**Hand-over after the visit to the facade cleaning contractor**

They clean glass, stone and cladding from lifts and ropes, and want people off the wall. They need a battery drone that cleans facades with a high-pressure water lance, fed by a hose from a pump on the ground.

- Volume: 100 a year.
- Lift: 20 kg of hanging hose and water, for the tallest walls. On everyday jobs the hose weighs 5 kg, and they want 0.6 h in the air.
- Water: 200 bar, 15 L/min. The jet must leave at least 0.5 m ahead of the rotors.
- Hose: it ends in a 1/4 inch pressure-washer quick coupling for a 12 mm plug. Its safety line has a carabiner of 10 mm wire.
- Take-off: from a pad 2 m square, which only the lance may overhang, on paving, grass or gravel. Height at most 650 mm.
- Van: packed, it goes into 850 x 1000 x 650 mm. Long parts of the water line may come off and lie beside it.
- Mass: at most 26 kg with battery, without hose, so that two people can lift it.
- Handling: set up without tools, except spanners on the water line. One person changes the battery by hand.
- It keeps its distance and heading to the wall by itself, also beside steel and glass.
- It works in its own spray, in air of up to 40 °C.
- Cost: 9,000 euros to build, with no more than 60,000 euros of tooling in all.

We are a small drone builder with our own assembly and test bench. Around us are the usual suppliers: foundries, machine and sheet-metal shops, plastics and rubber moulders, printing bureaus, tube and composite makers, springs, electronics and finishing.

**Design reasoning**

**What the jet and the hose ask**

At 200 bar water leaves at √(2 × 20 MPa / 1000 kg/m³) = 200 m/s. With 0.25 kg/s that gives 50 N of recoil. The hose adds up to 200 N, so it hangs on an eye under the centre, where its weight tips the craft least.

I aim at 20.4 kg with battery, but the pieces add up to about 23.3 kg, an estimate still to be weighed. I use the larger figure. With 5 kg of hose the weight is 278 N, and the craft leans about 10° to hold the recoil. With 20 kg it is 425 N, or 106 N a rotor.

**Four large rotors**

Power falls as disc area grows. In a 2 m square, four rotors can have 3.1 m² before they touch; six in a ring have at most 2.2 m² and need two more arms. Six might survive a failed motor. Four will not, so the ground below must be fenced off.

I take 762 mm propellers on a 1300 mm wheelbase: 1.68 m over the tips, with 157 mm between discs. At 69 N each, the ideal power is about 4 × 550 W = 2.2 kW. With losses I allow 3.5 kW. A 14-cell, 46 Ah pack holds 51.8 × 46 = 2,380 Wh, enough for 0.68 h, so 0.6 h leaves a reserve.

The full hose takes about 6.7 kW, or 130 A, against the pack's steady 138 A. That is 32.5 A a motor, close to the 34 A of its rated 4 N m. Torque goes with thrust, so 150 N asks about 5.5 N m, the motor's peak. All four then draw 224 A; the pack gives 230 A for 10 s.

**Arms that the lift holds shut**

A rigid frame would not go into the van. Plug-in arms would put a wet power plug at every joint. So each arm folds, with its leads running through the tubes.

Folding upward puts the pin on top, and lift then pulls the joint open: 150 N × 328 mm = 49 N m, or 880 N on a latch 56 mm from the pin. I fold downward. The 6 mm pin lies 27 mm under the tube's axis, and lift presses the end faces together. A toggle only holds the arm up against its own weight and landing shocks. Its knee rests 3.4 mm past dead centre, disc springs push with about 435 N, and a leaf catch locks the lever.

This sets the height. The hinge pin stands 455 mm up and the folded arm reaches 384 mm below it, which leaves 71 mm. The space this opens under the body takes battery and lance.

The arm tubes are carbon, 35 x 31 mm. Where one leaves its root block it carries 150 N × 523 mm = 78 N m, or 48 MPa. The hinge sleeves are milled from 7075. Key screws clock the tubes, so motors cannot twist.

**Rotors**

Each direct-drive motor runs on two 6901 bearings. Lift passes through the upper one to a circlip, and a wave spring preloads both. The bell pumps air through the windings.

The blades fold on 8 mm shoulder screws. At 4,500 rpm a blade pulls with an estimated 3.1 kN. Plastic alone should not carry that at a pivot, so the blade is moulded over a 7075 tang. At the tang's first locking hole 11.2 x 3 mm remains, which gives 92 MPa on average; the hole's notch effect, bending by lift and fatigue are still to be worked out. The blade is glass-filled PBT, which stays stiff when wet.

**A lance in two lengths**

A swivelling lance needs drives and seals out in the spray. I fix it, and the pilot aims by flying. The nozzle stands 1,469 mm ahead of the centre, 628 mm clear of the discs. In one length it would not pack, so it parts at a screwed coupler.

If the 22 x 19 mm carbon tube held the water, 20 MPa over its bore would push its bonded ends apart with 5.7 kN. Instead an 8 mm stainless 316 pipe runs inside, and at its seal the push is 1.0 kN. The front pipe has a 1 mm wall and sees 71 MPa. It floats in its O-ring, so pipe and tube need not match in length. The front carbon tube carries the 1.0 kN back to the coupler as a pull; otherwise the carbon only gives stiffness.

**Battery bay and landing gear**

The 8.4 kg pack slides in from the rear on nylon strips. A gate with two captive thumb screws presses it against foam. The tray is 2.5 mm 7075; cage and gate are folded from 1.5 mm 5052.

Aluminium tube legs splay by 16° to skids 466 mm apart, with foam sleeves for gravel and paving. Clamped tees, each placed by two rivets, join the tubes. A bent tube can be changed once the rivets are drilled out; a leg takes its bonded socket with it.

**Where the money goes**

The lower body plate in carbon laminate would save about 160 g (129 cm³ at 1.26 g/cm³ less). For the cost aim both body plates are laser-cut 7075.

Moulds go where shape and number repay them: 400 lamp pods and 800 blades a year. The tees come in three forms, 1,200 a year in all. Three more moulds would eat into the tooling limit, so they are sintered in PA12, as are the side boxes. That needs no draft. The canopy is vacuum-formed with 3° of draft. The controller covers are investment-cast, since they are heat sinks with ribs and an inner boss. Most other metal parts are milled, turned, sawn or laser-cut. Motor windings, magnets, bearings, battery and electronic units are bought.

**Leads, heat and finding the wall**

Two 6 AWG leads run from the battery through a fused sensor to a distribution board, and 12 AWG pairs go on to the arms. They lie in waves inside the tubes, which pay out as the arm folds. The motor branches have no fuses, because a blown one means a crash.

Each controller lies between the motor mount and its cast cover. Together they shed an estimated 1.5 W/K, so 45 W warm the case by 30 K, to 70 °C on the hottest day.

Steel walls disturb a compass, so two satellite antennas 326 mm apart give heading, and a forward radar gives distance. Foam seals and slit grommets are there to keep out spray; varnish for the boards isn't in the model yet and must be added.

**Assembly and service**

One side frame comes first, then crossbars, lance mount, battery bay and the other side frame. The lower plate follows with its board, then the finished arms, upper plate, masts, flight controller and canopy. Propellers and front lance go on last, before the battery. One cap nut frees the nozzle; the canopy's four screws uncover the flight controller.

**Check against the brief**

- 20 kg lift: not met safely yet; 600 N of peak thrust on a fresh pack is 1.4 times the weight, by calculation; to be tested. On a low pack the margin is about 1.25. Multicopters usually have about twice their weight in thrust, so a gust at the wall could bring this one down. Before release, larger propellers with stronger motors, controllers and pack, and with plugs, leads, sensor and main fuse to match, not yet drawn, must be worked out for at least 2 × 425 = 850 N, or 900 N if they use up the 2.7 kg left under 26 kg. Arms, hinges, pad, jet distance and packed size must then be checked again.
- 0.6 h with 5 kg: to be tested; the sum leaves 12% in the pack as drawn, and must be done again with the weight and propellers of the stronger drive.
- 200 bar, 15 L/min: to be tested. Jet 0.5 m ahead of the rotors: met, 628 mm.
- Hose plug and carabiner: met, 11.8 mm plug and 20 mm eye. The clamp beside the plug leaves room for a coupling up to 28 mm across.
- 2 m pad: met, 1.68 m over the rotors. Height: met, 580 of 650 mm.
- Paving, grass and gravel: to be tested.
- Packed size: met, about 740 x 905 x 580 mm of 850 x 1000 x 650 with the front lance off and the blades folded.
- 26 kg: to be weighed; the estimate is 23.3 kg, so my own aim of 20.4 kg is missed. The stronger drive and the arm dampers have to share the 2.7 kg that is left.
- Set-up and battery change without tools: met, with hand levers, folding blades, two thumb screws and a handle on the 8.4 kg pack; only the lance needs spanners.
- Keeping distance and heading, spray, 40 °C: to be tested. Tall walls block and reflect satellite signals, so I still have to work out what holds the heading without them.
- 9,000 euros and 60,000 euros of tooling: not costed; suppliers' quotes are needed first. Aluminium plates, sintered tees and the formed canopy serve both.

Weak spots: with the full hose it flies for only an estimated 12 minutes, not the 21 that the pack's energy would give, because at 48.7 V the current already reaches the steady 138 A; the contractor must be asked whether that is enough. Blade flutter is estimated above 5,800 rpm and needs a wet spin test. The antenna masts' first mode, about 80 Hz, is close to the rotors' 75 Hz at top speed, so a stiffer mast or bracket has to be designed before release. An arm that is let fall stops metal on metal, and may leave the hinge pin very slightly bowed. It can also crush a hand, so before release each hinge needs a damper, not yet drawn, that lets the arm sink slowly; its force has to be worked out, and it adds some weight and cost.

design.py (build123d, millimetres) builds the pieces and their assembly, and ends with product, the parts list, where each made piece names the folder of its shop programs. Its other words: bodies: what moves as one, the first standing still; joins: how the copies of a body hold; joints: a tree, each at 0 in the pose drawn; stops: copies that meet at the end of a range; loops: pins that close a linkage; cables: drawn only; order: each copy with the way it comes from, and how far; show: about six seconds of the product at work; bends: pressed aside as the other moves; limbs: a latch, tab or flap that bends as part of its piece; carries: the load of its use; yearly: how many are made in a year; spec: the ratings, loads, sizes and flows of such a product; drives: what moves each axis; tools: tool points with their payload; balances: it walks, flies, swims or balances. Part 1 of 5:

FILE: design.py
"""ULS-facade cleaning drone: a folding quadcopter with a fixed high-pressure lance, which points to -y."""
import functools
import math

from build123d import *


# ---- Layout
ARM_Z = 482
ARM_ANGLES = {"front left": 225, "rear left": 135, "rear right": 45, "front right": 315}
PROPELLER_ANGLES = (131, 63, 126, 48)
BLADE_LAGS = (4, -5, 0, 0, 0, 0, -6, 4)
HINGE_R = 322
MOTOR_R = 650
ARM_D, ARM_BORE = 35, 31
ARM_START, ARM_END = 72, 602
LEG_Y = 55

# ---- Threads and fits
PITCH = {3: 0.5, 4: 0.7, 5: 0.8}
CLEAR = {3: 3.4, 4: 4.3, 6: 6.4}
COUNTERBORE = 6.5  # for M3 heads
SUNK_HEAD = {3: 6.7, 4: 8}
FINE = 1  # pitch of the M12, M14 and M18 threads of lance and masts, except the coupler's
PILOT_D, PILOT_DEPTH = 2.4, 9  # for 2.9 tapping screws
GLUE_GAP = 0.1
SPLIT = 0.5  # each half of a clamp stands this far off the tube's axis
RUNNING = 0.04
PRESS = 0.04
PLATING = 0.01
REAMER_STEP = 0.03  # a stock reamer over or under size
KEY_HOLE = 4.1  # in the arm tubes, for the tips of the M4 screws that clock them
MAIN_D, ARM_LEAD_D, SIGNAL_D, COAX_D = 8.5, 4.5, 3.5, 3  # 6 AWG and 12 AWG leads, signal cables and coaxial leads

# ---- Centre body
PLATE_T = 2.5
ROOT_L, ROOT_W, ROOT_H, ROOT_WAIST, ROOT_WINDOW, ROOT_CORNER = 54, 52, 48, 42, (26, 30), 8.5  # the blocks that clamp the arms
ROOT_BOLT, ROOT_PITCH = 22, 22  # across and along the arm
ROOT_KEY = 18.5
ROOT_R = LEG_Y * math.sqrt(2) + ROOT_BOLT  # the middle bolt stands over a leg
FLOOR_Z, DECK_Z = ARM_Z - ROOT_H / 2, ARM_Z + ROOT_H / 2
BELLY_Z, DECK_TOP = FLOOR_Z - PLATE_T, DECK_Z + PLATE_T
LOWER_HALF, LOWER_CORNER = 120, 136
UPPER_HALF, UPPER_CORNER = 111, 129
OPENING, DECK = (72, 66), (86, 71)  # half width and corner; the power board comes out through the opening
HATCHES = ((49, 0, 34, 60), (-49, 0, 34, 60), (0, 58, 52, 20), (0, -58, 52, 20))
STANDOFF_D, STANDOFF_R, STANDOFF_TAP = 8, 80, 8
WALL_X, WALL_T, WALL_L = 108.5, 2, 143
POST_X, POST_Y, POST_D = 105, 27, 8
COLLAR_R, COLLAR_NECK, COLLAR_D, COLLAR_LENGTHS = ROOT_R + ROOT_L / 2, 41, 48, (10, 6)
GROMMET_HOLE, GROMMET_LIP, GROMMET_AT, GROMMET_RING, MAIN_HOLE, MAIN_GRIP = 20, 2, (-14, 62), 6, 13, 0.7
LEAD_SLIT = 0.2  # each way of a grommet or bung is cut open to the rim, so that leads go in with their plugs on; the seat squeezes the cut shut
BUNG_R, BUNG_GRIP, BUNG_WAYS = 82, 0.6, ((5, -8), (-5, -8), (0, 4))  # foam that shuts each arm tube round its leads
CANOPY_RIM, CANOPY_WALL, CANOPY_DRAFT, CANOPY_EDGE, CANOPY_ROUND = 463, 1.9, 3, 6, 9
CANOPY_HALF, CANOPY_CORNER, CANOPY_SHOULDER = 117, 136, 526
CANOPY_ROOF = ((540, 103, 103, 120), (567, 52, 62, 70), (570, 26, 36, 37))  # z, half width, half length, across the corner
CANOPY_RIB_AT, CANOPY_RIB_W, CANOPY_RIB_H = 54, 16, 2
CANOPY_NOTCH, CANOPY_LIP = 42, (56, 12, 1.2)  # the raised lip on the front and rear rim: width, height, rise
GASKET_T, GASKET_EDGE, FOAM_T, PAD_CORNER = 7, 0.5, 8, 2  # the canopy's rim sinks 2 into its gaskets
SEAL_T, SEAL_SINK, SEAL_HOLE = (10.2, 7), 1, COLLAR_NECK - 1  # the corner seals are wedges, squeezed between root block and canopy: thickness at foot and top, the block's share, and the collar's hole

# ---- Arm hinge; x runs outward from the joint face, z from the tube's axis
SLEEVE_D, SLEEVE_L, SLEEVE_LIP, SLEEVE_WAY = 41, 55, 9, 29
SLEEVE_FLAT, SLEEVE_BORE = 20.7, ARM_D + GLUE_GAP  # the epoxy also keeps carbon and aluminium apart
SLEEVE_KEY = 24
KNUCKLE_Z, KNUCKLE_R, HINGE_PIN_D = -27, 7, 6
FORK_W, FORK_GAP, FORK_BACK, FORK_ROOF, FORK_FLOOR = 28, 15.8, 20, -18.5, 7.3
HEEL_DROP, HEEL_FOOT, HEEL_ROOT, ROOT_FILLET = 9.5, 12.5, 16.5, 3.2  # a heel on each sleeve; their mitred faces stop the fold
KEEL_W, LUG_Z, LUG_R = 14.6, -26, 5
INNER_LUGS, OUTER_LUGS = (-40,), (40, 50)
SLIT_W, SLIT_SAW, SLIT_Z, SLIT_END = 1.6, 40, -36.7, 39
BUSH_D, THRUST_T = 8, 0.5
LEVER_PIN, LINK_PIN, KNEE_PIN = (0, 29), (24, 28.8), (68, 25)  # the knee lies 3.4 past the line of the other two
TOGGLE_PIN_D, TOP_LUG_W, LEVER_LUG_R, LINK_LUG_R = 4, 12, 5, 5.5
PAD_W, PAD_Z, PAD_L = 22, 22.5, 32
LEVER_W, LEVER_L, LEVER_TOP, LEVER_UNDER = 19, 94, 13, 4.4
LINK_T, LINK_GAP, LINK_EYE, LINK_M, LINK_SHANK, LINK_THREAD = 5, 5.2, 4, 4, 30, 24
LINK_FLATS, LINK_NUT_T, ADJUSTER_T, LINK_NUTS = 7, 2.2, 3.2, (6.8, 27)  # from the link's pin: the lock nut, and the nut that keeps the bolt in the link
DISC_SIZE, DISCS, DISC_FREE, DISC_SET = (10, 4.2, 0.6), 10, 0.85, 1.75  # disc springs in series, and how far the shut lever squeezes the stack
LINK_W, LINK_NECK, LINK_WINDOW, LINK_WINDOW_AT, LINK_CORNER = 11, (9.5, 7), (8, 7.3), 14.5, 1.6  # neck and window are measured from the knee
LEVER_CHANNELS = ((62.5, 12.4), (78, LINK_GAP))  # end and width: over the lugs and the link, and at the knee
LINK_PIN_L, LINK_PIN_OUT = 18, 2  # the pin stands out beside the lever, for the catch
CATCH_T, CATCH_W, CATCH_HEAD, CATCH_WINDOW, CATCH_SCREWS, CATCH_TAP = 0.6, 6.5, 12, 4.6, ((50, 9.7), (57, 9.7)), 5.5  # a leaf that locks the lever
CATCH_DROP, CATCH_BEND, CATCH_RAMP, CATCH_TIP, CATCH_LIFT = 4.4, 2.4, 45, 4.5, 7  # its lip, and the angle that frees it
CATCH_SET_AT, CATCH_SET = 44, 0.7  # it is bent so far toward the lever, and presses on it
LEVER_REACH, LINK_REACH = math.dist(LEVER_PIN, KNEE_PIN), math.dist(LINK_PIN, KNEE_PIN)
LEVER_SLOPE = math.atan2(LEVER_PIN[1] - KNEE_PIN[1], KNEE_PIN[0] - LEVER_PIN[0])
LINK_SLOPE = math.atan2(LINK_PIN[1] - KNEE_PIN[1], KNEE_PIN[0] - LINK_PIN[0])
PIN_IN_LEVER = tuple((Rot(0, 0, math.degrees(LEVER_SLOPE)) * Pos(LINK_PIN[0] - LEVER_PIN[0], LINK_PIN[1] - LEVER_PIN[1])).position)[:2]
LEVER_SEAT = LINK_LUG_R + PIN_IN_LEVER[1]
STACK_AT, STACK_L = LINK_NUTS[0] + LINK_NUT_T + ADJUSTER_T, DISCS * DISC_FREE - DISC_SET
LINK_L = LINK_REACH - STACK_AT - STACK_L
FOLD, FOLD_SQUEEZE = 90, 0.05  # at dead centre the link's springs give by as much as this angle


def knee_angle(fold):
    """The angle between lever and link when the arm hangs so far."""
    x, z, turn = LINK_PIN[0], LINK_PIN[1] - KNUCKLE_Z, math.radians(fold)
    span = math.dist(LEVER_PIN, (x * math.cos(turn) + z * math.sin(turn), KNUCKLE_Z + z * math.cos(turn) - x * math.sin(turn)))
    return math.degrees(math.acos((LEVER_REACH ** 2 + LINK_REACH ** 2 - span ** 2) / (2 * LEVER_REACH * LINK_REACH)))


LINK_SWING = math.floor(10 * (knee_angle(0) + knee_angle(FOLD))) / 10  # from past dead centre to the folded arm

# ---- Motor mount, controller and pod; x is the distance from the centre, z from the tube's axis
MOUNT_X, MOUNT_W, MOUNT_Z, MOUNT_DECK, MOUNT_CORNER = (483, 674), 50, (8, 28), 4, 10
MOUNT_TOP, MOUNT_TAP = MOUNT_Z[1], 6
MOUNT_KEY = 488
MOUNT_POCKETS = ((493, 506, 44), (514, 536, 44), (544, 566, 42), (574, 671, 42))  # from, to, width
MOUNT_SLOT, MOUNT_WINDOW = (589, 14, 20, 10), (616, 24, 30)  # lead slots: x, y, length, width; the window keeps the motor's heat from the controller: x, length, width
BANDS, BAND_T, BAND_WALL, BAND_SCREW, BAND_TOP, BAND_EAR, BAND_TAP = (510, 540, 570), 6, 3.5, 21.5, 7, -8, 10.5
ARCHES, ARCH_L, ARCH_R, ARCH_RISE = [(a + b) / 2 for a, b in zip(BANDS, BANDS[1:])], 22, 8, 7  # the mount's sides, between the bands
ESC_X, ESC_SIZE, ESC_SCREWS = 534, (76, 32, 14), ((500, 12), (500, -12), (555, 12), (555, -12))
ESC_SINK, PHASE_PLUG, PHASE_PITCH, PHASE_Z, LAMP_PLUG_AT = 2, (16, 7, 14, 7), 4.5, 4.5, (-10, 10.5)  # the plug's width, height, length and depth
HEAT_PAD, HEAT_PAD_X, HEAT_PAD_GAP = (37, 28, 1.5), 522.5, 1.2  # it is squeezed between the controller and a boss in the cover's roof
SHELL_WALL, SHELL_DRAFT, SHELL_PLAY = 1.8, 1, 0.05  # cover and pod lie against the mount's sides
SHELL_HALF, LEAN = MOUNT_W / 2 + SHELL_PLAY + SHELL_WALL, math.tan(math.radians(SHELL_DRAFT))
COVER_SKIRT, COVER_ENDS, COVER_BEVEL = 16, (480, 583), 6
COVER_SIDE = ((479, 34), (491, 46), (543, 46), (549, 55), (580, 55), (584, 51))  # the roof, seen from the side
COVER_NOSE, COVER_NOSE_W, COVER_NOSE_END = ((575, 50), (596, 48), (603, 41)), 44, 602
COVER_RIBS, COVER_RIB = (503, 517, 531), (8, 34, 1.8)
COVER_SCREWS, SIDE_SCREW_Z, COVER_RECESS = (488, 555), 20, 6.2  # the recesses run up through the roof
POD_BOWL, POD_BLEND = ((93, 28), (92.4, 21.5), (80, 11), (50, 2)), 13  # diameter, z
POD_ROWS = ((20, 0, -22, 14), (28, 0.4, -22, 14.5), (36, 1.9, -21.8, 16), (44, 4.6, -21.4, 18))  # x from the motor, how far the side has drawn in, bottom, corner
POD_TAIL, POD_RAKE, POD_FRONT, POD_RIM = -62, (16, -40, -26), 43, MOUNT_TOP - 0.3  # the rake runs from a height down to x, z
POD_BARREL, POD_END, POD_COLLAR = 40, 54, (41.8, 47)  # diameter, x
POD_SCREWS, POD_RECESS, POD_RIBS = ((-5, 11.5), (-54, 21)), 7.5, (-20, -4, 12, 28)  # x from the motor, z; the recess is open below
POD_DRAINS = (40, 23, 4)  # angle from the lens, z, diameter
LENS_D, LENS_T, LENS_CROWN = 36, 3.5, 1.5
LAMP_D, LAMP_X, LAMP_SCREW, LAMP_LEAD, LAMP_PAD, BOARD_T = 29, 46.5, 9.5, 9, 1.4, 1.6
WELL_D, WELL_X, LAMP_BOSS, LAMP_PILOT, LAMP_WAY = 34.4, 42.7, 4.4, 1.8, 1.5  # the lamp's wires are bonded into their holes

# ---- Motor; z from its foot
MOTOR_D, BASE_D, BASE_T = 95, 94, 6
SPIGOT_D, SPIGOT_H, FOOT_PCD = 28, 3.5, 42
STATOR_D, STATOR_BORE, STATOR_Z, STATOR_SLOTS, COIL_RISE = 82, 32, (10, 28), 36, 2
TOWER_H, TOWER_STEP, TOWER_LIP = 30, 36, 20
BEARING_D, BEARING_BORE, BEARING_W, BEARING_LAND, BEARING_ZS = 24, 12, 6, 15.8, (0, 21)  # bearing 6901
BEARING_SEAT, JOURNAL = BEARING_D + 0.02, BEARING_BORE + 0.01  # the outer rings are set in retaining compound; the inner rings are pressed onto a ground k6 journal
WAVE_SIZE, WAVE_TURNS, WAVE_ROOM, WAVE_PRESS = (23.8, 20, 0.25), 3, 1.6, 0.2  # a nested wave spring under the lower ring presses both bearings up against the circlip with 65 N
CIRCLIP_D, CIRCLIP_T, CIRCLIP_GROOVE = 25.2, 1.2, 1.3  # DIN 472
BASE_VENT_D, BASE_VENT_R, VENTS, LEAD_SLOT = 18, 35, 8, 14
BASE_NOTCH = (12, 2.5)  # air comes in under the rim, at each vent
RING_D, RING_BORE, RING_Z, MAGNETS, MAGNET_BORE = 93, 89, (8.5, 34), 40, 83
BELL_Z, BELL_NOSE, BELL_BOSS = (27, 31, 34, 38.5, 42), 15, 36
BELL_VENT_R, BELL_SLOT_W, BELL_SLOT_DEPTH = 29, 8, 2.5
FAN_T, FAN_SCREW_R = 1, 40
SHAFT_HEAD_D, SHAFT_HEAD_H, KEEPER_T, KEEPER_BORE = 16, 3, 1.5, 5.3

# ---- Propeller, 30 x 12 inch
HUB_FOOT, HUB_SEAT, HUB_TOP, HUB_PLATE_T = 44, 51, 60, 3
HUB_W, HUB_BLOCK, HUB_SCREWS, HUB_SLOT = 28, 25, (15, 19), (32, 8)
BLADE_PIVOT, BLADE_EYE, BLADE_T, BLADE_BOLT, FRICTION_T, FRICTION_D = 30, 13, 8, 8, 0.5, 20
BLADE_M, BLADE_SHOULDER, BLADE_THREAD, BLADE_NUT_HOLE = 6, 16, (2.6, 11), 13  # shoulder screw ISO 7379
BLADE_PILOT = 4.5  # the shoulder stands 0.5 off this floor, so the lock nut sets the blade's friction
BLADE_Z = (HUB_SEAT + HUB_TOP) / 2
BLADE_LAND = 0.9
TANG_T, TANG_EYE, TANG_BOSS, TANG_NECK, TANG_TIP = 3, 22, 13, (20, 16), (42, 9)  # the metal root that is moulded in; neck and tip: x, width
TANG_HOLES, TANG_HOLE, TANG_PIN = (21, 28, 35, 42), 4.5, (9.5, 2.5)  # the plastic locks through the holes; a pin of the mould clocks the tang
RIB_ROWS = ((8, 21, 17, 7.4, 0), (26, 21, 15, 7, 0), (40, 17, 11, 6.6, 0.2), (48, 14, 8, 6, 0.4), (58, 7, 3, 2, 2))  # the rib over it: x, widths at foot and crest, thickness, z
BLADE_ROWS = (  # from the bolt: station, leading edge y and z, trailing edge y and z, thickness, camber
    (5, 11, 0, -11, 0, 7, 0), (15, 11, 0, -11, 0, 7, 0), (26, 11.5, 0, -12.5, 0, 6.6, 0), (40, 14, 3.5, -22, -4.5, 5.4, 0.3),
    (60, 20, 8, -36, -10.5, 4.5, 1.2), (85, 24, 11, -44, -13, 4.4, 2), (115, 25, 11, -44, -10, 4.2, 2.2), (155, 23, 10.5, -40, -6, 4, 2),
    (205, 19, 9.5, -35, -1.5, 3.5, 1.7), (260, 15, 9, -29, 1.5, 3, 1.3), (310, 12, 8.5, -24, 3.5, 2.5, 1), (334, 10, 8, -22, 4, 2.2, 0.8),
    (342, 9.5, 6.5, -21.5, 1.5, 2.2, 0.6), (348, 7.5, 2.5, -20.5, -4, 2.3, 0.4), (351, 3, -1.5, -17.5, -7, 2.3, 0.2))
WINGLET = 11  # the row from which the tip turns down
BLADE_SWING, BLADE_STOW = 105, 84

# ---- Landing gear
SKID_X, SKID_L, SKID_SLEEVE_D, SKID_SLEEVE_L, SKID_SLEEVES = 233, 460, 33, 125, (-205, 103)
SKID_Z, SKID_SLEEVE_GRIP = SKID_SLEEVE_D / 2, 0.6
LEG_SPLAY, LEG_D, BAR_D = 16, 22, 20
TUBE_WALL, CROSSBAR_WALL = 1, 1.5
BAR_Z, RAIL_Z = 185, 287
TEE_WALL, TEE_SLIT, TEE_BOSS_D, TEE_BOSS_L, TEE_PLAY, TEE_LEAD_IN = 3, 2, 8, 11, 0.25, 0.8
RIVET_D, RIVET_HOLE, RIVET_GRIP = 3.2, 3.3, 5.5  # two rivets place each tee on its jig-drilled tube
TEES = {"foot": (BAR_D, LEG_D, 90, 44, 47), "bar": (LEG_D, BAR_D, 90 - LEG_SPLAY, 48, 58), "rail": (LEG_D, BAR_D, 90, 33, 47)}  # run, branch, angle, reach, length
SOCKET_W, SOCKET_FLANGE, SOCKET_FLOOR, SOCKET_L, SOCKET_BOLT = 28, 13, 14, 44, 31
SOCKET_TAP, SOCKET_BORE, SOCKET_HOLLOW = 8.5, LEG_D + 2 * GLUE_GAP, 16
PLUG_HEAD, PLUG_L, PLUG_DISH, PLUG_FLOOR = 2, 14, 13, 4
HANGER_L, HANGER_SCREW, HANGER_R = 38, 11, BAR_D / 2 + 3.5


def leg_length(z):
    """How far up the leg a height lies."""
    return (z - SKID_Z) / math.cos(math.radians(LEG_SPLAY))


def leg_x(z):
    return SKID_X - (z - SKID_Z) * math.tan(math.radians(LEG_SPLAY))


LEG_SEAT = BAR_D / 2 + TEE_WALL
LEG_L = leg_length(BELLY_Z) - SOCKET_FLOOR - LEG_SEAT
CROSSBAR_L = 2 * (leg_x(BAR_Z) - 17)
RAIL_L = 2 * (LEG_Y - LEG_D / 2 - TEE_WALL)

# ---- Battery bay
TRAY_Z, TRAY_HALF, TRAY_Y, TRAY_WING, TRAY_EAR = 260, 98, (-120, 166), (130, 77), (168, 20)
TRAY_SLOTS = (56, 42, 3, 6, 24, 30)  # pitches, counts and size
SHEET_T, BEND_R = 1.5, 1.5
CAGE_HALF, CAGE_Y, CAGE_TOP = 77, (-118.5, 155), 375
FOOT_YS, FOOT_L, FOOT_X, FOOT_SCREW = (-98, 135), 30, 97, 89
ROOF_SLOT, ROOF_PITCH, ROOF_COUNT, ROOF_MIDDLE = (17, 16), (26, 36), (4, 6), (6, 18)
SIDE_SLOT, SIDE_PITCH, SIDE_COUNT, SIDE_MIDDLE = (10, 26), (24, 38), (10, 2), (18, 322)
PLUG_AT, PLUG_SIZE, PLUG_PITCH, PLUG_WINDOW = (-56, -70), (20, 40, 20), 18, (24, 52)
PLUG_TONGUE, PLUG_COLLAR = (16, 34, 12), 2  # the plug seals on a collar that stands over the battery's lid
SCOOP_X, SCOOP_Z, SCOOP_SIZE = 71, 324, (20, 26)
RADAR_SIZE, RADAR_FLANGE, RADAR_Z, RADAR_SCREWS, RADAR_LEAD = (50, 68, 12), (58, 76, 3), 319, (40, 56), 339
LEAD_HOLE, LEAD_HOLE_Y = 12, -104
CLIP_AT, CLIP_SIZE, CLIP_WAY = (84, 363), (14, 20, 6), (14, 3.6)  # cable clips on the cage's sides
GATE_Y, GATE_LIP, GATE_SCREW, GATE_TAB, GATE_WINDOW = 156.5, 136, (39, 146), (45, 20), (110, 64)
GATE_SLOT, CAPTIVE_HOLE, CAPTIVE_REACH = 4, 8, 3.8  # the gate hooks in aslant, and levers the battery against its pads
BATTERY_SIZE, BATTERY_CHANNEL, HANDLE_SIZE, HANDLE_BAR = (148, 268, 108), (30, 12), (104, 42, 20), 10
RUNNER_SIZE, RUNNER_X, ROOF_RUNNERS, ROOF_RUNNER_Y = (8, 250, 2.5), 38, (-20, 32), 14  # the battery slides between these with 0.5 of play
BATTERY_Y, BATTERY_Z = GATE_Y - BATTERY_SIZE[1] / 2, TRAY_Z + RUNNER_SIZE[2]
PAD_SIZE, FRONT_PAD_X = (60, 20), 39
STOP_L, STOP_W, STOP_SCREW, STOP_TAP = 26, 16, 8, 10  # a block that ties the cage's front to the tray, and stops the battery after 1.5, with its plug still 4.5 clear
STOP_AT = Pos(0, CAGE_Y[0] + SHEET_T + STOP_W / 2, TRAY_Z)
BOX_X, BOX_SIZE, BOX_WALL, BOX_SCREWS = 103, (50, 150, 45), 1.6, (36, 136)
BOX_RISE, BOX_FOOT, BOX_GASKET = 2, 5.8, (0.5, 3.5, 3)  # the walls stand on foam: its width outside and inside their face, and its thickness
MODULE_SIZE, MODULE_SCREW = (36, 90, 22), 35
WHIP_AT, WHIP_M, WHIP_STUD, WHIP_BASE, WHIP_SIZE = (88, 106), 8, 8, (14, 12), (10, 8, 105)  # the radio's two antennas hang under the tray

# ---- Lance; distances along the tubes run forward from the centre
LANCE_Z, LANCE_D, LANCE_BORE = 233, 22, 19
LANCE_PLATE_Z, LANCE_PLATE_T, LANCE_PLATE_HALF = 202, 3, (39, 100)
BLOCK_Y, BLOCK_WINDOW, BAR_SCREW = (-45, 25), (36, 60), (26, 14)
BAR_CAP_T, BAR_CAP_L, BAR_CAP_H = 14, 38, 15
LANCE_SEATS, LANCE_SEAT_W, LANCE_SEAT_T, LANCE_CAP_H, LANCE_CAP_SCREW, LANCE_CAP_LEDGE, LANCE_FOOT_SCREW = (-86, 19), 38, 18, 15, 14.5, 6, 8
LANCE_TAPS = (12, 9)  # depth for the cap screws and the foot screws
LANCE_BOSS = (29, 8)
TRAY_POST_D, TRAY_POST_TAP = 10, 9  # three posts keep the battery bay from nodding
EYE_M, EYE_L, EYE_COLLAR, EYE_RING = 6, 13, (20, 3), (36, 20)  # the hose hangs on this, under the centre of mass
ROOT_TUBE, FRONT_TUBE = (-32, 505), (567, 1444)
COUPLER_AT, COUPLER_SOCKET, PLUG_D, COUPLER_D, COUPLER_BEAD = 520, 30, 25, 28, (30, 5)
PLUG_FLATS, COUPLER_FLATS, COUPLER_FLAT_L = 22, 24, 10
COUPLER_M, COUPLER_PITCH, COUPLER_THREAD, SEAL_GROOVE, SEAL_AT, BACKUP_T = 18, 1.5, 15, (10.4, 3), 8, 1
WATER_BORE, PIPE_D, PIPE_BEND, PIPE_LOOP, FRONT_BORE, PIPE_FLOAT = 5, 8, 14, 46, 6, 2  # the front pipe floats in its seal, so far off the floor
WELD_BOSS, WELD_SOCKET = (12, 5), (PIPE_D + 0.1, 6)  # where a pipe is welded in
INLET_AT, INLET_M, INLET_D, INLET_L, INLET_FLATS = (2 * PIPE_BEND, -88), 14, 21, 9, 18
INLET_FLANGE, INLET_THREAD = (18, 15), 12  # the flats of its flange key the nipple in the lance plate
NIPPLE_D, NIPPLE_L, NIPPLE_BORE = 11.8, 18, 4.5  # 1/4 inch pressure-washer quick coupling
HOSE_BUSHES, BUSH_GRIP = ((-24, 150, 330), (760, 980, 1200)), 0.3  # they keep both pipes' first modes over 300 Hz
FERRULE_T, FERRULE_L, FERRULE_FLATS, FERRULE_NECK = 4, 18, 19, 3
NOSE_M, NOSE_THREAD, NOSE_SEAT, NOSE_LUGS, NOSE_SEAL = 18, (8, 16), 17, (16.5, 2), (10, 1.15)
HOLDER_D, HOLDER_L, HOLDER_FLATS, HOLDER_FLAT_L, HOLDER_THREAD, HOLDER_MOUTH = 24, 19, 22, 8, 10, 13.5
NOZZLE_D, NOZZLE_L, NOZZLE_FLANGE, FAN_SLOT = 13, 8, (16, 3), (1, 1.5)
ORIFICE, ORIFICE_END = 1.6, 1.4  # a blind hole that ends this far behind the face
LANCE_TIP = FRONT_TUBE[1] + NOSE_SEAT + NOZZLE_L

# ---- Antennas and avionics
MAST_X, MAST_D, MAST_BORE, MAST_M, MAST_TOP, MAST_FOOT, MAST_SLOT = 163, 16, 7, 12, 539, (22, 7), (4, 18, 66)
MAST_THROAT, MAST_STEP = 6.5, 45
JACK_L, JACK_OUT, JACK_FLATS = 14, 6, 5.4  # the socket on the antenna's lead stands out of the mast's foot; water drains past its flats
BRACKET_T, BRACKET_X, BRACKET_W, BRACKET_R = 6, 66, 40, 13
BRACKET_ROWS, BRACKET_SCREW, BRACKET_WINDOW, BRACKET_WAY = (73, 103), 13, (84, 22, 14), 10  # the window (x, length, width) clears a standoff's screw; the way takes the compass's lead
COMPASS_SIZE, COMPASS_AT, COMPASS_SCREW, COMPASS_LEAD = (22, 22, 10), 19.5, (17, 6), 25  # under the right antenna; from the mast's axis toward the canopy
DISH_D, DISH_T, ANTENNA_D, ANTENNA_H, ANTENNA_SEAM, ANTENNA_FOOT = 62, 5, 88, 36, 15, 11
CONTROLLER_SIZE, DAMPER_T = (46, 73, 18), 4
SENSOR_AT, SENSOR_SIZE, SENSOR_SCREWS = (-40, -28), (48, 36, 28), ((-19.5, 14), (19.5, -14))
SENSOR_REACH = 7  # a hole in the power board, over the sensor's inner screw
POWER_HALF, POWER_CORNER, POWER_T, POWER_SCREW, POWER_RISE, POWER_PAD, POWER_HOLE = 52, 60, 2, 45, 10, (38, 3.6), 2.7
POWER_INLET, POWER_OUTLET = 10, 35  # x of the main socket and of the two avionics sockets
BRANCHES, BRANCH_Y = {"RTK receiver": -19, "Radio": 10, "Radar": 20}, 46  # where each unit's 12 V socket stands
MAIN_PIN, MAIN_BASE, MAIN_POLES, MAIN_SINK, MAIN_PLUG = 5.5, (12, 4), (8, 7), 12, (20, 40, 28)  # the main socket's poles reach down through the belly
POWER_Z = FLOOR_Z + POWER_RISE
XT60_SIZE, XT60_NOSE, XT60_PLUG_L, XT60_LEGS = (15.5, 8.2), (13.8, 6.5), 16, (6, 6.75, 1.7, 0.6)  # XT60PW-F; its fixing legs: ahead of the pins, aside, slot
XT60_RS = [POWER_PAD[0] + ahead for ahead in (-1.85, 7.65, 15.35)]  # its back, shoulder and tip
SIGNAL_PLUG, SIGNAL_SINK, SIGNAL_PITCH, SIGNAL_Z, ARM_SIGNAL_Y, SIDE_SIGNAL_Y = (6.2, 4.2, 7), 3, 7.5, 10, 14, 26
SUPPLY_PLUG_W, COAX_PLUG, COAX_AT, GLAND = 8.7, (3.6, 5, 7), (8, 9), (6, 4)  # the MCX plug passes the mast's throat: nose, body, length
ARM_LEAD_Y, WAVE_PITCH, WAVE_RISE, WAVES = 7, 42, 9, ((118, 4), (392, 5))  # leads in the arm tubes; first crest and count

UP = (Align.CENTER, Align.CENTER, Align.MIN)
DOWN = (Align.CENTER, Align.CENTER, Align.MAX)
ABOVE, BELOW = (Align.CENTER, Align.MIN), (Align.CENTER, Align.MAX)
BOTH = (1, -1)
QUARTERS = [Rot(0, 0, 90 * k) for k in range(4)]
FLIP, TO_X, TO_Y, TO_FRONT = Rot(180, 0, 0), Rot(0, 90, 0), Rot(-90, 0, 0), Rot(90, 0, 0)  # where a piece's +z goes


# ---- Sketches and features that several pieces share

def half_section(*corners):
    """The section of a turned piece; a corner is (diameter, z) or (diameter, z, chamfer)."""
    with BuildSketch(Plane.XZ) as section:
        Polygon(*[(corner[0] / 2, corner[1]) for corner in corners], align=None)
        for d, z, *edge in corners:
            if edge:
                chamfer(section.vertices().sort_by_distance((d / 2, z, 0))[0], edge[0])
    return section.sketch


def octagon(half_x, half_y, corner):
    """A rectangle whose corners are cut off square to the arms, at that distance from the centre."""
    reach = corner * math.sqrt(2)
    quarter = [(half_x, reach - half_x), (reach - half_y, half_y)]
    upper = quarter + [(-x, y) for x, y in reversed(quarter)]
    with BuildSketch() as plan:
        Polygon(*upper, *[(-x, -y) for x, y in upper], align=None)
    return plan.sketch


def outline(*points):
    """A polygon, whichever way round its points are given."""
    area = sum(a[0] * b[1] - b[0] * a[1] for a, b in zip(points, points[1:] + points[:1]))
    Polygon(*(points if area > 0 else points[::-1]), align=None)


def drill(d, depth):
    Cylinder(d / 2, depth, align=DOWN, mode=Mode.SUBTRACT)


def tap(m, depth):
    """A blind thread, drilled four pitches deeper."""
    drill(m, depth)
    drill(m - PITCH[m], depth + 4 * PITCH[m])


def holes(d, points):
    with Locations(*points):
        Circle(d / 2, mode=Mode.SUBTRACT)


def slits(points):
    """Cuts each way of a seal open, straight out to the rim."""
    for x, y in points:
        with Locations(Pos(x, y) * Rot(0, 0, math.degrees(math.atan2(y, x)))):
            Box(ARM_D, LEAD_SLIT, ARM_D, align=(Align.MIN, Align.CENTER, Align.CENTER), mode=Mode.SUBTRACT)


def bore_with_lead_in(d, depth, edge):
    """What a bore takes away, from its mouth at z = 0 down."""
    with BuildPart() as bore:
        revolve(half_section((0, -depth), (d, -depth), (d, -edge), (d + 2 * edge, 0), (0, 0)), Axis.Z)
    return bore.part


def turned_about_centre(points):
    """The points, and their like at each quarter turn."""
    return [tuple((turn * Pos(x, y)).position)[:2] for turn in QUARTERS for x, y in points]


def beside_arm(r, across):
    return (r - across) / math.sqrt(2), (r + across) / math.sqrt(2)


ROOT_HOLES = [(k * ROOT_PITCH, side * ROOT_BOLT) for k in (-1, 0, 1) for side in BOTH]
ROOT_BOLTS = turned_about_centre([beside_arm(ROOT_R + x, y) for x, y in ROOT_HOLES])
ROOT_KEYS = turned_about_centre([beside_arm(ROOT_R + ROOT_KEY, 0)])
(SOCKET_INNER_X, _), (SOCKET_X, SOCKET_Y) = (beside_arm(ROOT_R + x, -ROOT_BOLT) for x in (0, ROOT_PITCH))  # these two root bolts end in a leg socket
SOCKET_BOLTS = [(x, y) for x, y in ROOT_BOLTS if abs(x) > SOCKET_INNER_X - 1]
SOCKET_HOLES = [(SOCKET_X, SOCKET_Y - LEG_Y), (SOCKET_X, LEG_Y - SOCKET_Y), (SOCKET_INNER_X, 0)]
SOCKET_SCREWS = [(sx * SOCKET_X, sy * (2 * LEG_Y - SOCKET_Y)) for sx in BOTH for sy in BOTH]
WALL_SCREWS = turned_about_centre([(POST_X, POST_Y), (POST_X, -POST_Y)])
STANDOFFS = turned_about_centre([(STANDOFF_R, 0)])
POWER_SCREWS = turned_about_centre([(POWER_SCREW, 0)])
POWER_PINS = turned_about_centre([beside_arm(POWER_PAD[0], side * POWER_PAD[1]) for side in BOTH])
POWER_LEGS = turned_about_centre([beside_arm(POWER_PAD[0] + XT60_LEGS[0], side * XT60_LEGS[1]) for side in BOTH])
MAIN_LEADS = [(POWER_INLET, SENSOR_AT[1] + side * PLUG_PITCH / 2) for side in BOTH]
BRACKET_SCREWS = [(sx * x, sy * BRACKET_SCREW) for sx in BOTH for x in BRACKET_ROWS for sy in BOTH]
SENSOR_HOLES = [(SENSOR_AT[0] + x, SENSOR_AT[1] + y) for x, y in SENSOR_SCREWS]
CLINCH_HOLE = 5.4


# ---- Centre body

def make_lower_plate():
    with BuildPart() as plate:
        with BuildSketch() as flat:
            add(octagon(LOWER_HALF, LOWER_HALF, LOWER_CORNER))
            fillet(flat.vertices(), 8)
            holes(CLEAR[4], ROOT_BOLTS + SOCKET_SCREWS + BRACKET_SCREWS)
            holes(CLEAR[3], WALL_SCREWS + STANDOFFS + SENSOR_HOLES + POWER_SCREWS)
            holes(GROMMET_HOLE, [GROMMET_AT])
            holes(MAIN_HOLE, MAIN_LEADS)
        extrude(amount=PLATE_T)
    return plate.part


def make_upper_plate():
    with BuildPart() as plate:
        with BuildSketch() as flat:
            add(octagon(UPPER_HALF, UPPER_HALF, UPPER_CORNER))
            add(octagon(OPENING[0], *OPENING), mode=Mode.SUBTRACT)
            fillet(flat.vertices(), 6)
            holes(CLEAR[4], ROOT_BOLTS + ROOT_KEYS)
            holes(CLEAR[3], WALL_SCREWS + STANDOFFS)
        extrude(amount=PLATE_T)
    return plate.part


def make_avionics_deck():
    with BuildPart() as deck:
        with BuildSketch() as flat:
            add(octagon(DECK[0], *DECK))
            fillet(flat.vertices(), 6)
            holes(CLEAR[3], STANDOFFS)
            for x, y, width, length in HATCHES:
                with Locations((x, y)):
                    RectangleRounded(width, length, 8, mode=Mode.SUBTRACT)
        extrude(amount=SHEET_T)
    return deck.part


def make_root_block():
    """Three bolts draw the slit shut; those of the leg socket pass through the solid side."""
    end, bore = ROOT_L / 2, ARM_D
    with BuildPart() as block:
        with BuildSketch():
            Rectangle(ROOT_L, ROOT_W)
            with GridLocations(ROOT_PITCH, ROOT_WAIST + 2 * ROOT_CORNER, 2, 2):
                Circle(ROOT_CORNER, mode=Mode.SUBTRACT)
            RectangleRounded(*ROOT_WINDOW, ROOT_CORNER, mode=Mode.SUBTRACT)
            holes(CLEAR[4], ROOT_HOLES)
            holes(4, [(ROOT_KEY, 0)])
        extrude(amount=ROOT_H / 2, both=True)
        add(TO_X * revolve(half_section((0, -end), (bore, -end), (bore, end - 0.5), (bore + 1, end), (0, end)), Axis.Z, mode=Mode.PRIVATE), mode=Mode.SUBTRACT)
        Box(ROOT_L, ROOT_W, SLIT_W, align=(Align.CENTER, Align.MIN, Align.CENTER), mode=Mode.SUBTRACT)
    return block.part


def make_root_collar():
    neck, flange = COLLAR_LENGTHS
    bore = ARM_D + GLUE_GAP
    with BuildPart() as collar:
        revolve(half_section((bore, 0, 0.5), (COLLAR_NECK, 0, 0.3), (COLLAR_NECK, neck), (COLLAR_D, neck), (COLLAR_D, neck + flange, 1.5), (bore, neck + flange, 0.5)), Axis.Z)
    return collar.part


def make_standoff():
    height = DECK_Z - FLOOR_Z
    with BuildPart() as post:
        revolve(half_section((0, 0), (STANDOFF_D, 0, 0.3), (STANDOFF_D, height, 0.3), (0, height)), Axis.Z)
        with Locations(Pos(0, 0, height), FLIP):
            tap(3, STANDOFF_TAP)
    return post.part


def canopy_side(z):
    """How far the canopy's drafted skirt stands from the centre."""
    return CANOPY_HALF - (z - CANOPY_RIM) * math.tan(math.radians(CANOPY_DRAFT))


CANOPY_SEATS = [Pos(canopy_side(ARM_Z), side * POST_Y, ARM_Z) * Rot(0, 90 - CANOPY_DRAFT, 0) for side in BOTH]
CANOPY_SCREWS = [turn * seat for turn in QUARTERS[::2] for seat in CANOPY_SEATS]


def make_side_wall():
    height = DECK_Z - FLOOR_Z
    with BuildPart() as wall:
        with BuildSketch(Plane.XY.offset(FLOOR_Z)):
            with Locations((WALL_X + WALL_T / 2, 0)):
                Rectangle(WALL_T, WALL_L)
            with Locations((POST_X + 0.5, POST_Y), (POST_X + 0.5, -POST_Y)):
                RectangleRounded(POST_D + 1, POST_D, 2)
        extrude(amount=height)
        with Locations(*[seat * Pos(0, 0, -CANOPY_WALL) for seat in CANOPY_SEATS]):
            Cylinder(POST_D / 2 - 0.3, 5, align=DOWN)
            drill(PILOT_D, PILOT_DEPTH)
        for side in BOTH:
            with Locations(Pos(POST_X, side * POST_Y, DECK_Z), Pos(POST_X, side * POST_Y, FLOOR_Z) * FLIP):
                drill(PILOT_D, PILOT_DEPTH)
    return wall.part


@functools.cache
def canopy_form(inset):
    """The canopy as a solid, that far inside its outer face and carried on below the rim."""
    rings = [(z, canopy_side(z), canopy_side(z), CANOPY_CORNER - CANOPY_HALF + canopy_side(z)) for z in (CANOPY_RIM - 20, CANOPY_SHOULDER)] + list(CANOPY_ROOF)
    slopes = [math.atan2(b[0] - a[0], a[1] - b[1]) for a, b in zip(rings, rings[1:])]
    with BuildPart() as form:
        for (z, x, y, corner), below, above in zip(rings, slopes[:1] + slopes, slopes + [0]):
            mitre, lean = inset / math.cos((below - above) / 2), (below + above) / 2
            inward = mitre * math.sin(lean)
            with BuildSketch(Plane.XY.offset(z - mitre * math.cos(lean))) as level_line:
                add(octagon(x - inward, y - inward, corner - inward))
                fillet(level_line.vertices(), CANOPY_ROUND - inward)
        loft(ruled=True)
        fillet([edge for edge in form.edges() if edge.bounding_box().size.Z < 0.01 and CANOPY_RIM < edge.center().Z < CANOPY_ROOF[-1][0] - inset - 1], CANOPY_EDGE - inset)
        foot, upright = CANOPY_RIM - 12, [(side * CANOPY_RIB_AT, CANOPY_RIB_W, CANOPY_SHOULDER - CANOPY_RIM - 4, CANOPY_RIB_H) for side in BOTH]
        for turn in QUARTERS:
            for y, width, high, proud in upright + [(0, *CANOPY_LIP)] * (turn in QUARTERS[1::2]):
                at = turn * Pos(canopy_side(foot) - inset, y, foot) * Rot(0, -CANOPY_DRAFT, 0)
                half, length = width / 2 - inset / 4, CANOPY_RIM - foot + high
                ribs = [at * Pos(0, 0, z) * Face(Wire.make_polygon([(-2, -half - 3.5), (rise, -half + 3.5), (rise, half - 3.5), (-2, half + 3.5)]))
                        for z, rise in ((0, proud), (length - 7, proud), (length, -1))]
                loft(ribs, ruled=True)
    return form.part


def make_canopy():
    with BuildPart() as canopy:
        add(canopy_form(0))
        add(canopy_form(CANOPY_WALL), mode=Mode.SUBTRACT)
        split(bisect_by=Plane.XY.offset(CANOPY_RIM), keep=Keep.TOP)
        for angle in (45, 135):
            with BuildSketch(Plane(Rot(0, 0, angle) * Pos(0, 0, ARM_Z) * Plane.YZ.location)):
                Circle(CANOPY_NOTCH / 2)
                Rectangle(CANOPY_NOTCH, CANOPY_NOTCH, align=BELOW)
            extrude(amount=CANOPY_CORNER + 5, both=True, mode=Mode.SUBTRACT)
        with Locations(*[seat * Pos(0, 0, 1) for seat in CANOPY_SCREWS]):
            drill(CLEAR[3], CANOPY_WALL + 2)
    return canopy.part


def foam_pad(length, width, thickness):
    with BuildPart() as pad:
        with BuildSketch():
            RectangleRounded(length, width, PAD_CORNER)
        extrude(amount=thickness)
    return pad.part


def gasket_corners():
    """The gasket lies on the lower plate against a side wall, and ends on two corner seals."""
    inner, outer, aside = WALL_X + WALL_T, LOWER_HALF - GASKET_EDGE, ROOT_W / math.sqrt(2)
    half = [(inner, inner - aside), beside_arm(LOWER_CORNER - GASKET_EDGE, -ROOT_W / 2), (outer, (LOWER_CORNER - GASKET_EDGE) * math.sqrt(2) - outer)]
    return half + [(x, -y) for x, y in reversed(half)]


def make_canopy_gasket():
    with BuildPart() as gasket:
        with BuildSketch():
            outline(*gasket_corners())
        extrude(amount=GASKET_T)
    return gasket.part


SEAL_SECTION = [(-ROOT_H / 2, 0), (ROOT_H / 2, 0), (ROOT_H / 2, SEAL_T[0]), (-ROOT_H / 2, SEAL_T[1])]  # x runs down


def make_corner_seal():
    """Covers the root block's slit, hugs the collar and bears on the canopy round its notch; the canopy's rim passes its thin top, and the drafted wall wedges it tight."""
    with BuildPart() as seal:
        with BuildSketch(Plane.XZ):
            outline(*SEAL_SECTION)
        extrude(amount=ROOT_W / 2, both=True)
        Hole(SEAL_HOLE / 2)
    return seal.part


def make_arm_bung():
    with BuildPart() as bung:
        with BuildSketch():
            Circle((ARM_BORE + BUNG_GRIP) / 2)
            holes(ARM_LEAD_D, BUNG_WAYS[:2])
            holes(SIGNAL_D, BUNG_WAYS[2:])
        extrude(amount=GASKET_T)
        slits(BUNG_WAYS)
    return bung.part


def make_controller_damper():
    return foam_pad(CONTROLLER_SIZE[0] - 4, CONTROLLER_SIZE[1] - 4, DAMPER_T)


def make_power_board():
    with BuildPart() as board:
        with BuildSketch():
            add(octagon(POWER_HALF, POWER_HALF, POWER_CORNER))
            holes(3.2, POWER_SCREWS)
            holes(POWER_HOLE, POWER_PINS)
            holes(MAIN_PIN, MAIN_LEADS)
            holes(SENSOR_REACH, SENSOR_HOLES[1:])
            for x, y in POWER_LEGS:
                with Locations((x, y)):
                    SlotOverall(*XT60_LEGS[2:], rotation=math.copysign(45, x * y), mode=Mode.SUBTRACT)
        extrude(amount=POWER_T)
    return board.part

# ---- Arm hinge

def sleeve_section(keel, radius, crest=()):
    """The sleeve seen along the arm, with the rib that the lugs are cut from below, and the (width, height) of those above."""
    with BuildSketch(Plane.YZ) as section:
        Circle(SLEEVE_D / 2)
        Rectangle(keel, -KNUCKLE_Z + HEEL_DROP, align=BELOW)
        for width, height in crest:
            Rectangle(width, height, align=ABOVE)
        roots = [v for v in section.vertices() if abs(math.hypot(v.X, v.Y) - SLEEVE_D / 2) < 0.01 and abs(v.Y) > 1]
        fillet(roots, radius)
    return section.sketch


def clamp_lug(xs):
    """The side view of the lug that carries the clamp screws."""
    with Locations((sum(xs) / len(xs), LUG_Z)):
        span = max(xs) - min(xs) + 2 * LUG_R
        Rectangle(span, -LUG_Z, align=ABOVE)
        SlotOverall(span, 2 * LUG_R) if len(xs) > 1 else Circle(LUG_R)


def knuckle(way):
    """The side view of a sleeve's eye and heel. An arm that is let fall brings 6 J: the tubes spring, and the heels bear 190 N m, 12 from the pin, at 350 MPa."""
    low = KNUCKLE_Z - HEEL_DROP
    with BuildSketch(Plane.XZ) as view:
        outline(*[(way * x, z) for x, z in ((0, 0), (0, KNUCKLE_Z), (HEEL_DROP, low), (HEEL_FOOT, low), (HEEL_ROOT, -SLEEVE_FLAT), (HEEL_ROOT, 0))])
        with Locations((0, KNUCKLE_Z)):
            Circle(KNUCKLE_R)
        fillet(view.vertices().sort_by_distance((way * KNUCKLE_R / math.sqrt(2), KNUCKLE_Z - KNUCKLE_R / math.sqrt(2), 0))[0], ROOT_FILLET)
    return view.sketch_local


def lug_roots(sketch, reach):
    """The corners where the lugs rise from the sleeve's flats, away from its ends."""
    return [v for v in sketch.vertices() if abs(abs(v.Y) - SLEEVE_FLAT) < 0.01 and 1 < abs(v.X) < reach]


def socket_and_slit(way, lugs):
    """The tube's seat and the cable way, the slit, the holes of the screws across it, and the thread of the key screw."""
    with Locations(Rot(0, 90 * way, 0)):
        add(sleeve_bore(), mode=Mode.SUBTRACT)
    with Locations(Pos(way * (SLIT_END + SLIT_SAW / 2), 0, SLIT_Z) * TO_FRONT):
        add(saw_cut(), mode=Mode.SUBTRACT)
    with Locations(*[Pos(x, -KEEL_W / 2 - 3, LUG_Z) * TO_FRONT for x in lugs]):
        drill(CLEAR[4], KEEL_W / 2 + 3)
        drill(4, KEEL_W + 6)
    with Locations(Pos(way * SLEEVE_KEY, 0, -SLEEVE_FLAT) * FLIP):
        drill(4, SLEEVE_FLAT)


def sleeve_bore():
    with BuildPart() as bore:
        revolve(half_section((0, 0), (SLEEVE_WAY + 1, 0), (SLEEVE_WAY, 0.5), (SLEEVE_WAY, SLEEVE_LIP), (SLEEVE_BORE, SLEEVE_LIP), (SLEEVE_BORE, SLEEVE_L - 0.5),
                             (SLEEVE_BORE + 1, SLEEVE_L), (0, SLEEVE_L)), Axis.Z)
    return bore.part


def saw_cut():
    with BuildPart() as cut:
        with BuildSketch():
            SlotCenterToCenter(SLIT_SAW, SLIT_SAW)
        extrude(amount=SLIT_W / 2, both=True)
    return cut.part


def make_inner_sleeve():
    with BuildPart() as sleeve:
        add(extrude(Pos(-SLEEVE_L, 0, 0) * sleeve_section(KEEL_W, 5.2), SLEEVE_L - FORK_BACK, dir=(1, 0, 0), mode=Mode.PRIVATE))
        extrude(Pos(-FORK_BACK, 0, 0) * sleeve_section(FORK_W, 3.2, [(TOP_LUG_W, LEVER_PIN[1] + LEVER_LUG_R)]), FORK_BACK + KNUCKLE_R, dir=(1, 0, 0))
        with BuildSketch(Plane.XZ) as side:
            Rectangle(SLEEVE_L, 2 * SLEEVE_FLAT, align=(Align.MAX, Align.CENTER))
            clamp_lug(INNER_LUGS)
            add(knuckle(-1))
            outline((0, 0), (0, LEVER_PIN[1]), (-LEVER_LUG_R, LEVER_PIN[1]), (-LEVER_LUG_R, 0))
            with Locations(LEVER_PIN):
                Circle(LEVER_LUG_R)
            fillet(lug_roots(side, SLEEVE_L - 1), ROOT_FILLET)
        extrude(amount=SLEEVE_D, both=True, mode=Mode.INTERSECT)
        with BuildSketch(Plane.YZ.offset(-FORK_FLOOR)):
            with Locations((0, FORK_ROOF)):
                RectangleRounded(FORK_GAP, SLEEVE_D, 2.2, align=BELOW)
        extrude(amount=2 * FORK_FLOOR, mode=Mode.SUBTRACT)
        socket_and_slit(-1, INNER_LUGS)
        with BuildSketch(Plane.XZ):
            with Locations((0, KNUCKLE_Z)):
                Circle(HINGE_PIN_D / 2)
            with Locations(LEVER_PIN):
                Circle(TOGGLE_PIN_D / 2)
        extrude(amount=SLEEVE_D, both=True, mode=Mode.SUBTRACT)
    return sleeve.part


def make_outer_sleeve():
    with BuildPart() as sleeve:
        extrude(Pos(PAD_L, 0, 0) * sleeve_section(KEEL_W, 4.2), SLEEVE_L - PAD_L, dir=(1, 0, 0))
        extrude(Pos(-KNUCKLE_R, 0, 0) * sleeve_section(KEEL_W, 4.2, [(PAD_W, LINK_PIN[1] + LINK_LUG_R)]), PAD_L + KNUCKLE_R, dir=(1, 0, 0))
        with Locations(*[(PAD_L / 2, side * (TOP_LUG_W + PAD_W) / 2, PAD_Z) for side in BOTH]):
            Box(2 * PAD_L, PAD_W, PAD_Z, align=UP, mode=Mode.SUBTRACT)
        with BuildSketch(Plane.XZ) as side:
            Rectangle(SLEEVE_L, 2 * SLEEVE_FLAT, align=(Align.MIN, Align.CENTER))
            clamp_lug(OUTER_LUGS)
            add(knuckle(1))
            fillet(lug_roots(side, max(OUTER_LUGS)), ROOT_FILLET)
            Rectangle(PAD_L, PAD_Z, align=(Align.MIN, Align.MIN))
            with Locations(LINK_PIN):
                Circle(LINK_LUG_R)
                Rectangle(2 * LINK_LUG_R, LINK_PIN[1], align=BELOW)
            fillet(side.vertices().sort_by_distance((LINK_PIN[0] - LINK_LUG_R, PAD_Z, 0))[0], ROOT_FILLET)
        extrude(amount=SLEEVE_D, both=True, mode=Mode.INTERSECT)
        with Locations((PAD_L / 2, 0, SLEEVE_FLAT)):
            Box(2 * PAD_L, LINK_GAP, PAD_Z, align=UP, mode=Mode.SUBTRACT)
        socket_and_slit(1, OUTER_LUGS)
        with BuildSketch(Plane.XZ):
            with Locations((0, KNUCKLE_Z)):
                Circle(BUSH_D / 2)
            with Locations(LINK_PIN):
                Circle((TOGGLE_PIN_D - REAMER_STEP) / 2)
        extrude(amount=SLEEVE_D, both=True, mode=Mode.SUBTRACT)
    return sleeve.part


def make_lever():
    eye, knee = LEVER_LUG_R, LEVER_REACH
    roots = [(x, LEVER_UNDER) for x in (eye, knee - eye, knee + eye)]
    with BuildPart() as lever:
        with BuildSketch(Plane.XZ) as side:
            outline((-eye, 0), (eye, 0), *roots[:2], (knee - eye, 0), (knee + eye, 0), roots[2], (knee + 16, LEVER_UNDER), (LEVER_L, LEVER_TOP - 5),
                    (LEVER_L, LEVER_TOP - 2.5), (knee + 14, LEVER_TOP), (2 - eye, LEVER_TOP), (-eye, LEVER_TOP - 2))
            fillet([side.vertices().sort_by_distance((x, z, 0))[0] for x, z in roots], 4.2)
            with Locations((0, 0), (knee, 0)):
                Circle(eye)
            holes(TOGGLE_PIN_D, [(0, 0), (knee, 0)])
        extrude(amount=LEVER_W / 2, both=True)
        with BuildSketch(Plane.XY.offset(LEVER_SEAT)):  # this floor rests on the link's lug, past dead centre
            for end, width in LEVER_CHANNELS:
                with Locations((end, 0)):
                    RectangleRounded(end + 12, width, 2.2, align=(Align.MAX, Align.CENTER))
        extrude(amount=-2 * LEVER_TOP, mode=Mode.SUBTRACT)
        with Locations(*CATCH_SEATS):
            tap(3, CATCH_TAP)
    return lever.part


CATCH_SEATS = [Pos(x, -LEVER_W / 2, z) * TO_FRONT for x, z in CATCH_SCREWS]


def catch_leaf(lowest):
    """The flat of the catch, with its head down to that height."""
    (x, z), (last, middle) = PIN_IN_LEVER, CATCH_SCREWS[-1]
    top, under, tail, head = middle + CATCH_W / 2, middle - CATCH_W / 2, last + 4, CATCH_HEAD / 2
    with BuildSketch() as leaf:
        outline((x - head, lowest), (x + head, lowest), (x + head, under), (tail, under), (tail, top), (x - head, top))
        fillet([v for v in leaf.vertices() if v.Y > z], 2)
        holes(CATCH_WINDOW, [PIN_IN_LEVER])
        holes(CLEAR[3], CATCH_SCREWS)
    return leaf.sketch


def make_lever_catch():
    """Its lip rides over the link's pin and its window snaps onto it; the lever opens only while a thumb lifts the lip."""
    (x, z), ramp, middle = PIN_IN_LEVER, math.radians(CATCH_RAMP), CATCH_T / 2
    corner = z - CATCH_DROP
    start = corner + (CATCH_BEND + middle) * math.tan(ramp / 2) + 0.1
    with BuildPart() as leaf:
        extrude(catch_leaf(start), CATCH_T)
        lip = bent_strip(Plane.YZ.offset(x), (start, middle), (corner, middle), (corner - CATCH_TIP * math.cos(ramp), middle + CATCH_TIP * math.sin(ramp)), thickness=CATCH_T, radius=CATCH_BEND)
        extrude(lip, CATCH_HEAD / 2, both=True)
    root, tongue = (leaf.part.split(Plane.YZ.offset(CATCH_SET_AT), keep) for keep in (Keep.TOP, Keep.BOTTOM))
    with BuildPart() as catch:
        add([root, tongue.rotate(Axis((CATCH_SET_AT, 0, CATCH_T), (0, -1, 0)), CATCH_SET)])
    return catch.part


# The link is a sprung strut. It is lengthened, by running the adjuster toward the springs, until the shut lever just takes up the play; then by 2.5 turns more, and locked.
# The stack then pushes with 435 N, five times what the arm's weight asks; 0.1 of wear costs 24 N. Under a greater blow it lies flat after 0.75, and the link is solid.
def make_link():
    """The knee's half: x runs along the link, to its eye. The bolt slides in its bore, and a nut in its window keeps the two together."""
    shoulder, neck = LINK_NECK
    half = [(-LINK_L, LINK_W / 2), (-shoulder, LINK_W / 2), (-neck, LINK_T / 2), (LINK_EYE, LINK_T / 2)]
    with BuildPart() as link:
        with BuildSketch() as plan:
            outline(*half, *[(x, -y) for x, y in reversed(half)])
            fillet([v for v in plan.vertices() if abs(v.X + neck) < 0.01], ROOT_FILLET)
            with Locations((-LINK_WINDOW_AT, 0)):
                RectangleRounded(*LINK_WINDOW, LINK_CORNER, mode=Mode.SUBTRACT)
        extrude(amount=LINK_EYE, both=True)
        with BuildSketch(Plane.XZ):
            Rectangle(LINK_L, 2 * LINK_EYE, align=(Align.MAX, Align.CENTER))
            Circle(LINK_EYE)
            holes(TOGGLE_PIN_D + REAMER_STEP, [(0, 0)])
        extrude(amount=LINK_W, both=True, mode=Mode.INTERSECT)
        with Locations(LINK_MOUTH):
            drill(LINK_M + 0.1, LINK_L - LINK_WINDOW_AT)
    return link.part


LINK_MOUTH = Pos(-LINK_L, 0, 0) * Rot(0, -90, 0)


def make_link_spring():
    (outer, bore, thickness), pitch, land = DISC_SIZE, STACK_L / DISCS, 0.6
    cone, outside, inside = pitch - thickness, [], []
    for k in range(0, DISCS, 2):
        z = k * pitch
        outside += [(bore + land, z), (outer, z + cone), (outer, z + 2 * pitch - cone)]
        inside += [(bore, z + thickness), (outer - land, z + pitch), (bore, z + pitch + cone)]
    with BuildPart() as stack:
        revolve(half_section((bore, 0), *outside, (bore + land, STACK_L), (bore, STACK_L), *inside[::-1]), Axis.Z)
    return stack.part


def make_link_eye():
    """An eye bolt; its shank runs from the eye along -z."""
    with BuildPart() as link:
        Cylinder(LINK_EYE, LINK_T, rotation=(90, 0, 0))
        Cylinder(LINK_M / 2, LINK_SHANK, align=DOWN)
        Cylinder((TOGGLE_PIN_D + REAMER_STEP) / 2, LINK_T, rotation=(90, 0, 0), mode=Mode.SUBTRACT)
    return link.part


CLIPS = {TOGGLE_PIN_D: (3.2, 7, 0.6), HINGE_PIN_D: (5, 11, 0.7)}  # DIN 6799: groove, outside, thickness
PIN_PLAY, PIN_UNDER = 0.2, RUNNING + 2 * PLATING
PIN_RELIEF = (5.7, 0.8)  # diameter and width of the run-out under a ground pin's head


def clip_pin(d, grip, stock=0, relief=None):
    """A headed pin with the groove of its E-clip; the head bears on z = 0. stock: what is left on the shank for the grinder"""
    groove, _, clip = CLIPS[d]
    shank, near = d - PIN_UNDER + stock, -grip - PIN_PLAY
    far = near - clip - 0.05
    neck = [(shank, -relief[1]), (relief[0], -relief[1]), (relief[0], 0)] if relief else [(shank, 0)]
    with BuildPart() as pin:
        revolve(half_section((0, far - 1.5), (shank, far - 1.5, 0.4 + stock / 2), (shank, far), (groove, far), (groove, near), (shank, near), *neck, (d + 4, 0), (d + 4, 2, 0.8), (0, 2)), Axis.Z)
    return pin.part


def make_hinge_pin(stock=0):
    """It is hardened and ground, since it takes the heels' blow when an arm is let fall."""
    return clip_pin(HINGE_PIN_D, FORK_W, stock, PIN_RELIEF)


def make_lever_pin():
    return clip_pin(TOGGLE_PIN_D, LEVER_W)


def make_link_pin():
    """A dowel, pressed into both cheeks of the lug; the link turns on it."""
    with BuildPart() as pin:
        revolve(half_section((0, 0), (TOGGLE_PIN_D, 0, 0.4), (TOGGLE_PIN_D, LINK_PIN_L, 0.4), (0, LINK_PIN_L)), Axis.Z)
    return pin.part


def make_hinge_bush():
    bore = HINGE_PIN_D + REAMER_STEP  # it closes by as much when it is pressed in
    with BuildPart() as bush:
        revolve(half_section((bore, 0), (BUSH_D + PRESS, 0, 0.3), (BUSH_D + PRESS, KEEL_W, 0.3), (bore, KEEL_W)), Axis.Z)
    return bush.part


# ---- Motor mount and its covers

FOOT_SCREWS = [(sx * FOOT_PCD / math.sqrt(8), sy * FOOT_PCD / math.sqrt(8)) for sx in BOTH for sy in BOTH]
BAND_SCREWS = [(x, side * BAND_SCREW) for x in BANDS for side in BOTH]
MOUNT_TAPS = [(x, SIDE_SCREW_Z) for x in COVER_SCREWS] + [(MOTOR_R + x, z) for x, z in POD_SCREWS]


def side_seats(x, half, z):
    """Where a pair of screws bears, one on each side of the arm."""
    return [Pos(x, half, z) * TO_Y, Pos(x, -half, z) * TO_FRONT]


def mount_plan(play=0):
    with BuildSketch() as plan:
        with Locations((MOUNT_X[0] - play, 0)):
            Rectangle(MOUNT_X[1] - MOUNT_X[0] + 2 * play, MOUNT_W + 2 * play, align=(Align.MIN, Align.CENTER))
        fillet(plan.vertices().group_by(Axis.X)[-1], MOUNT_CORNER + play)
    return plan.sketch
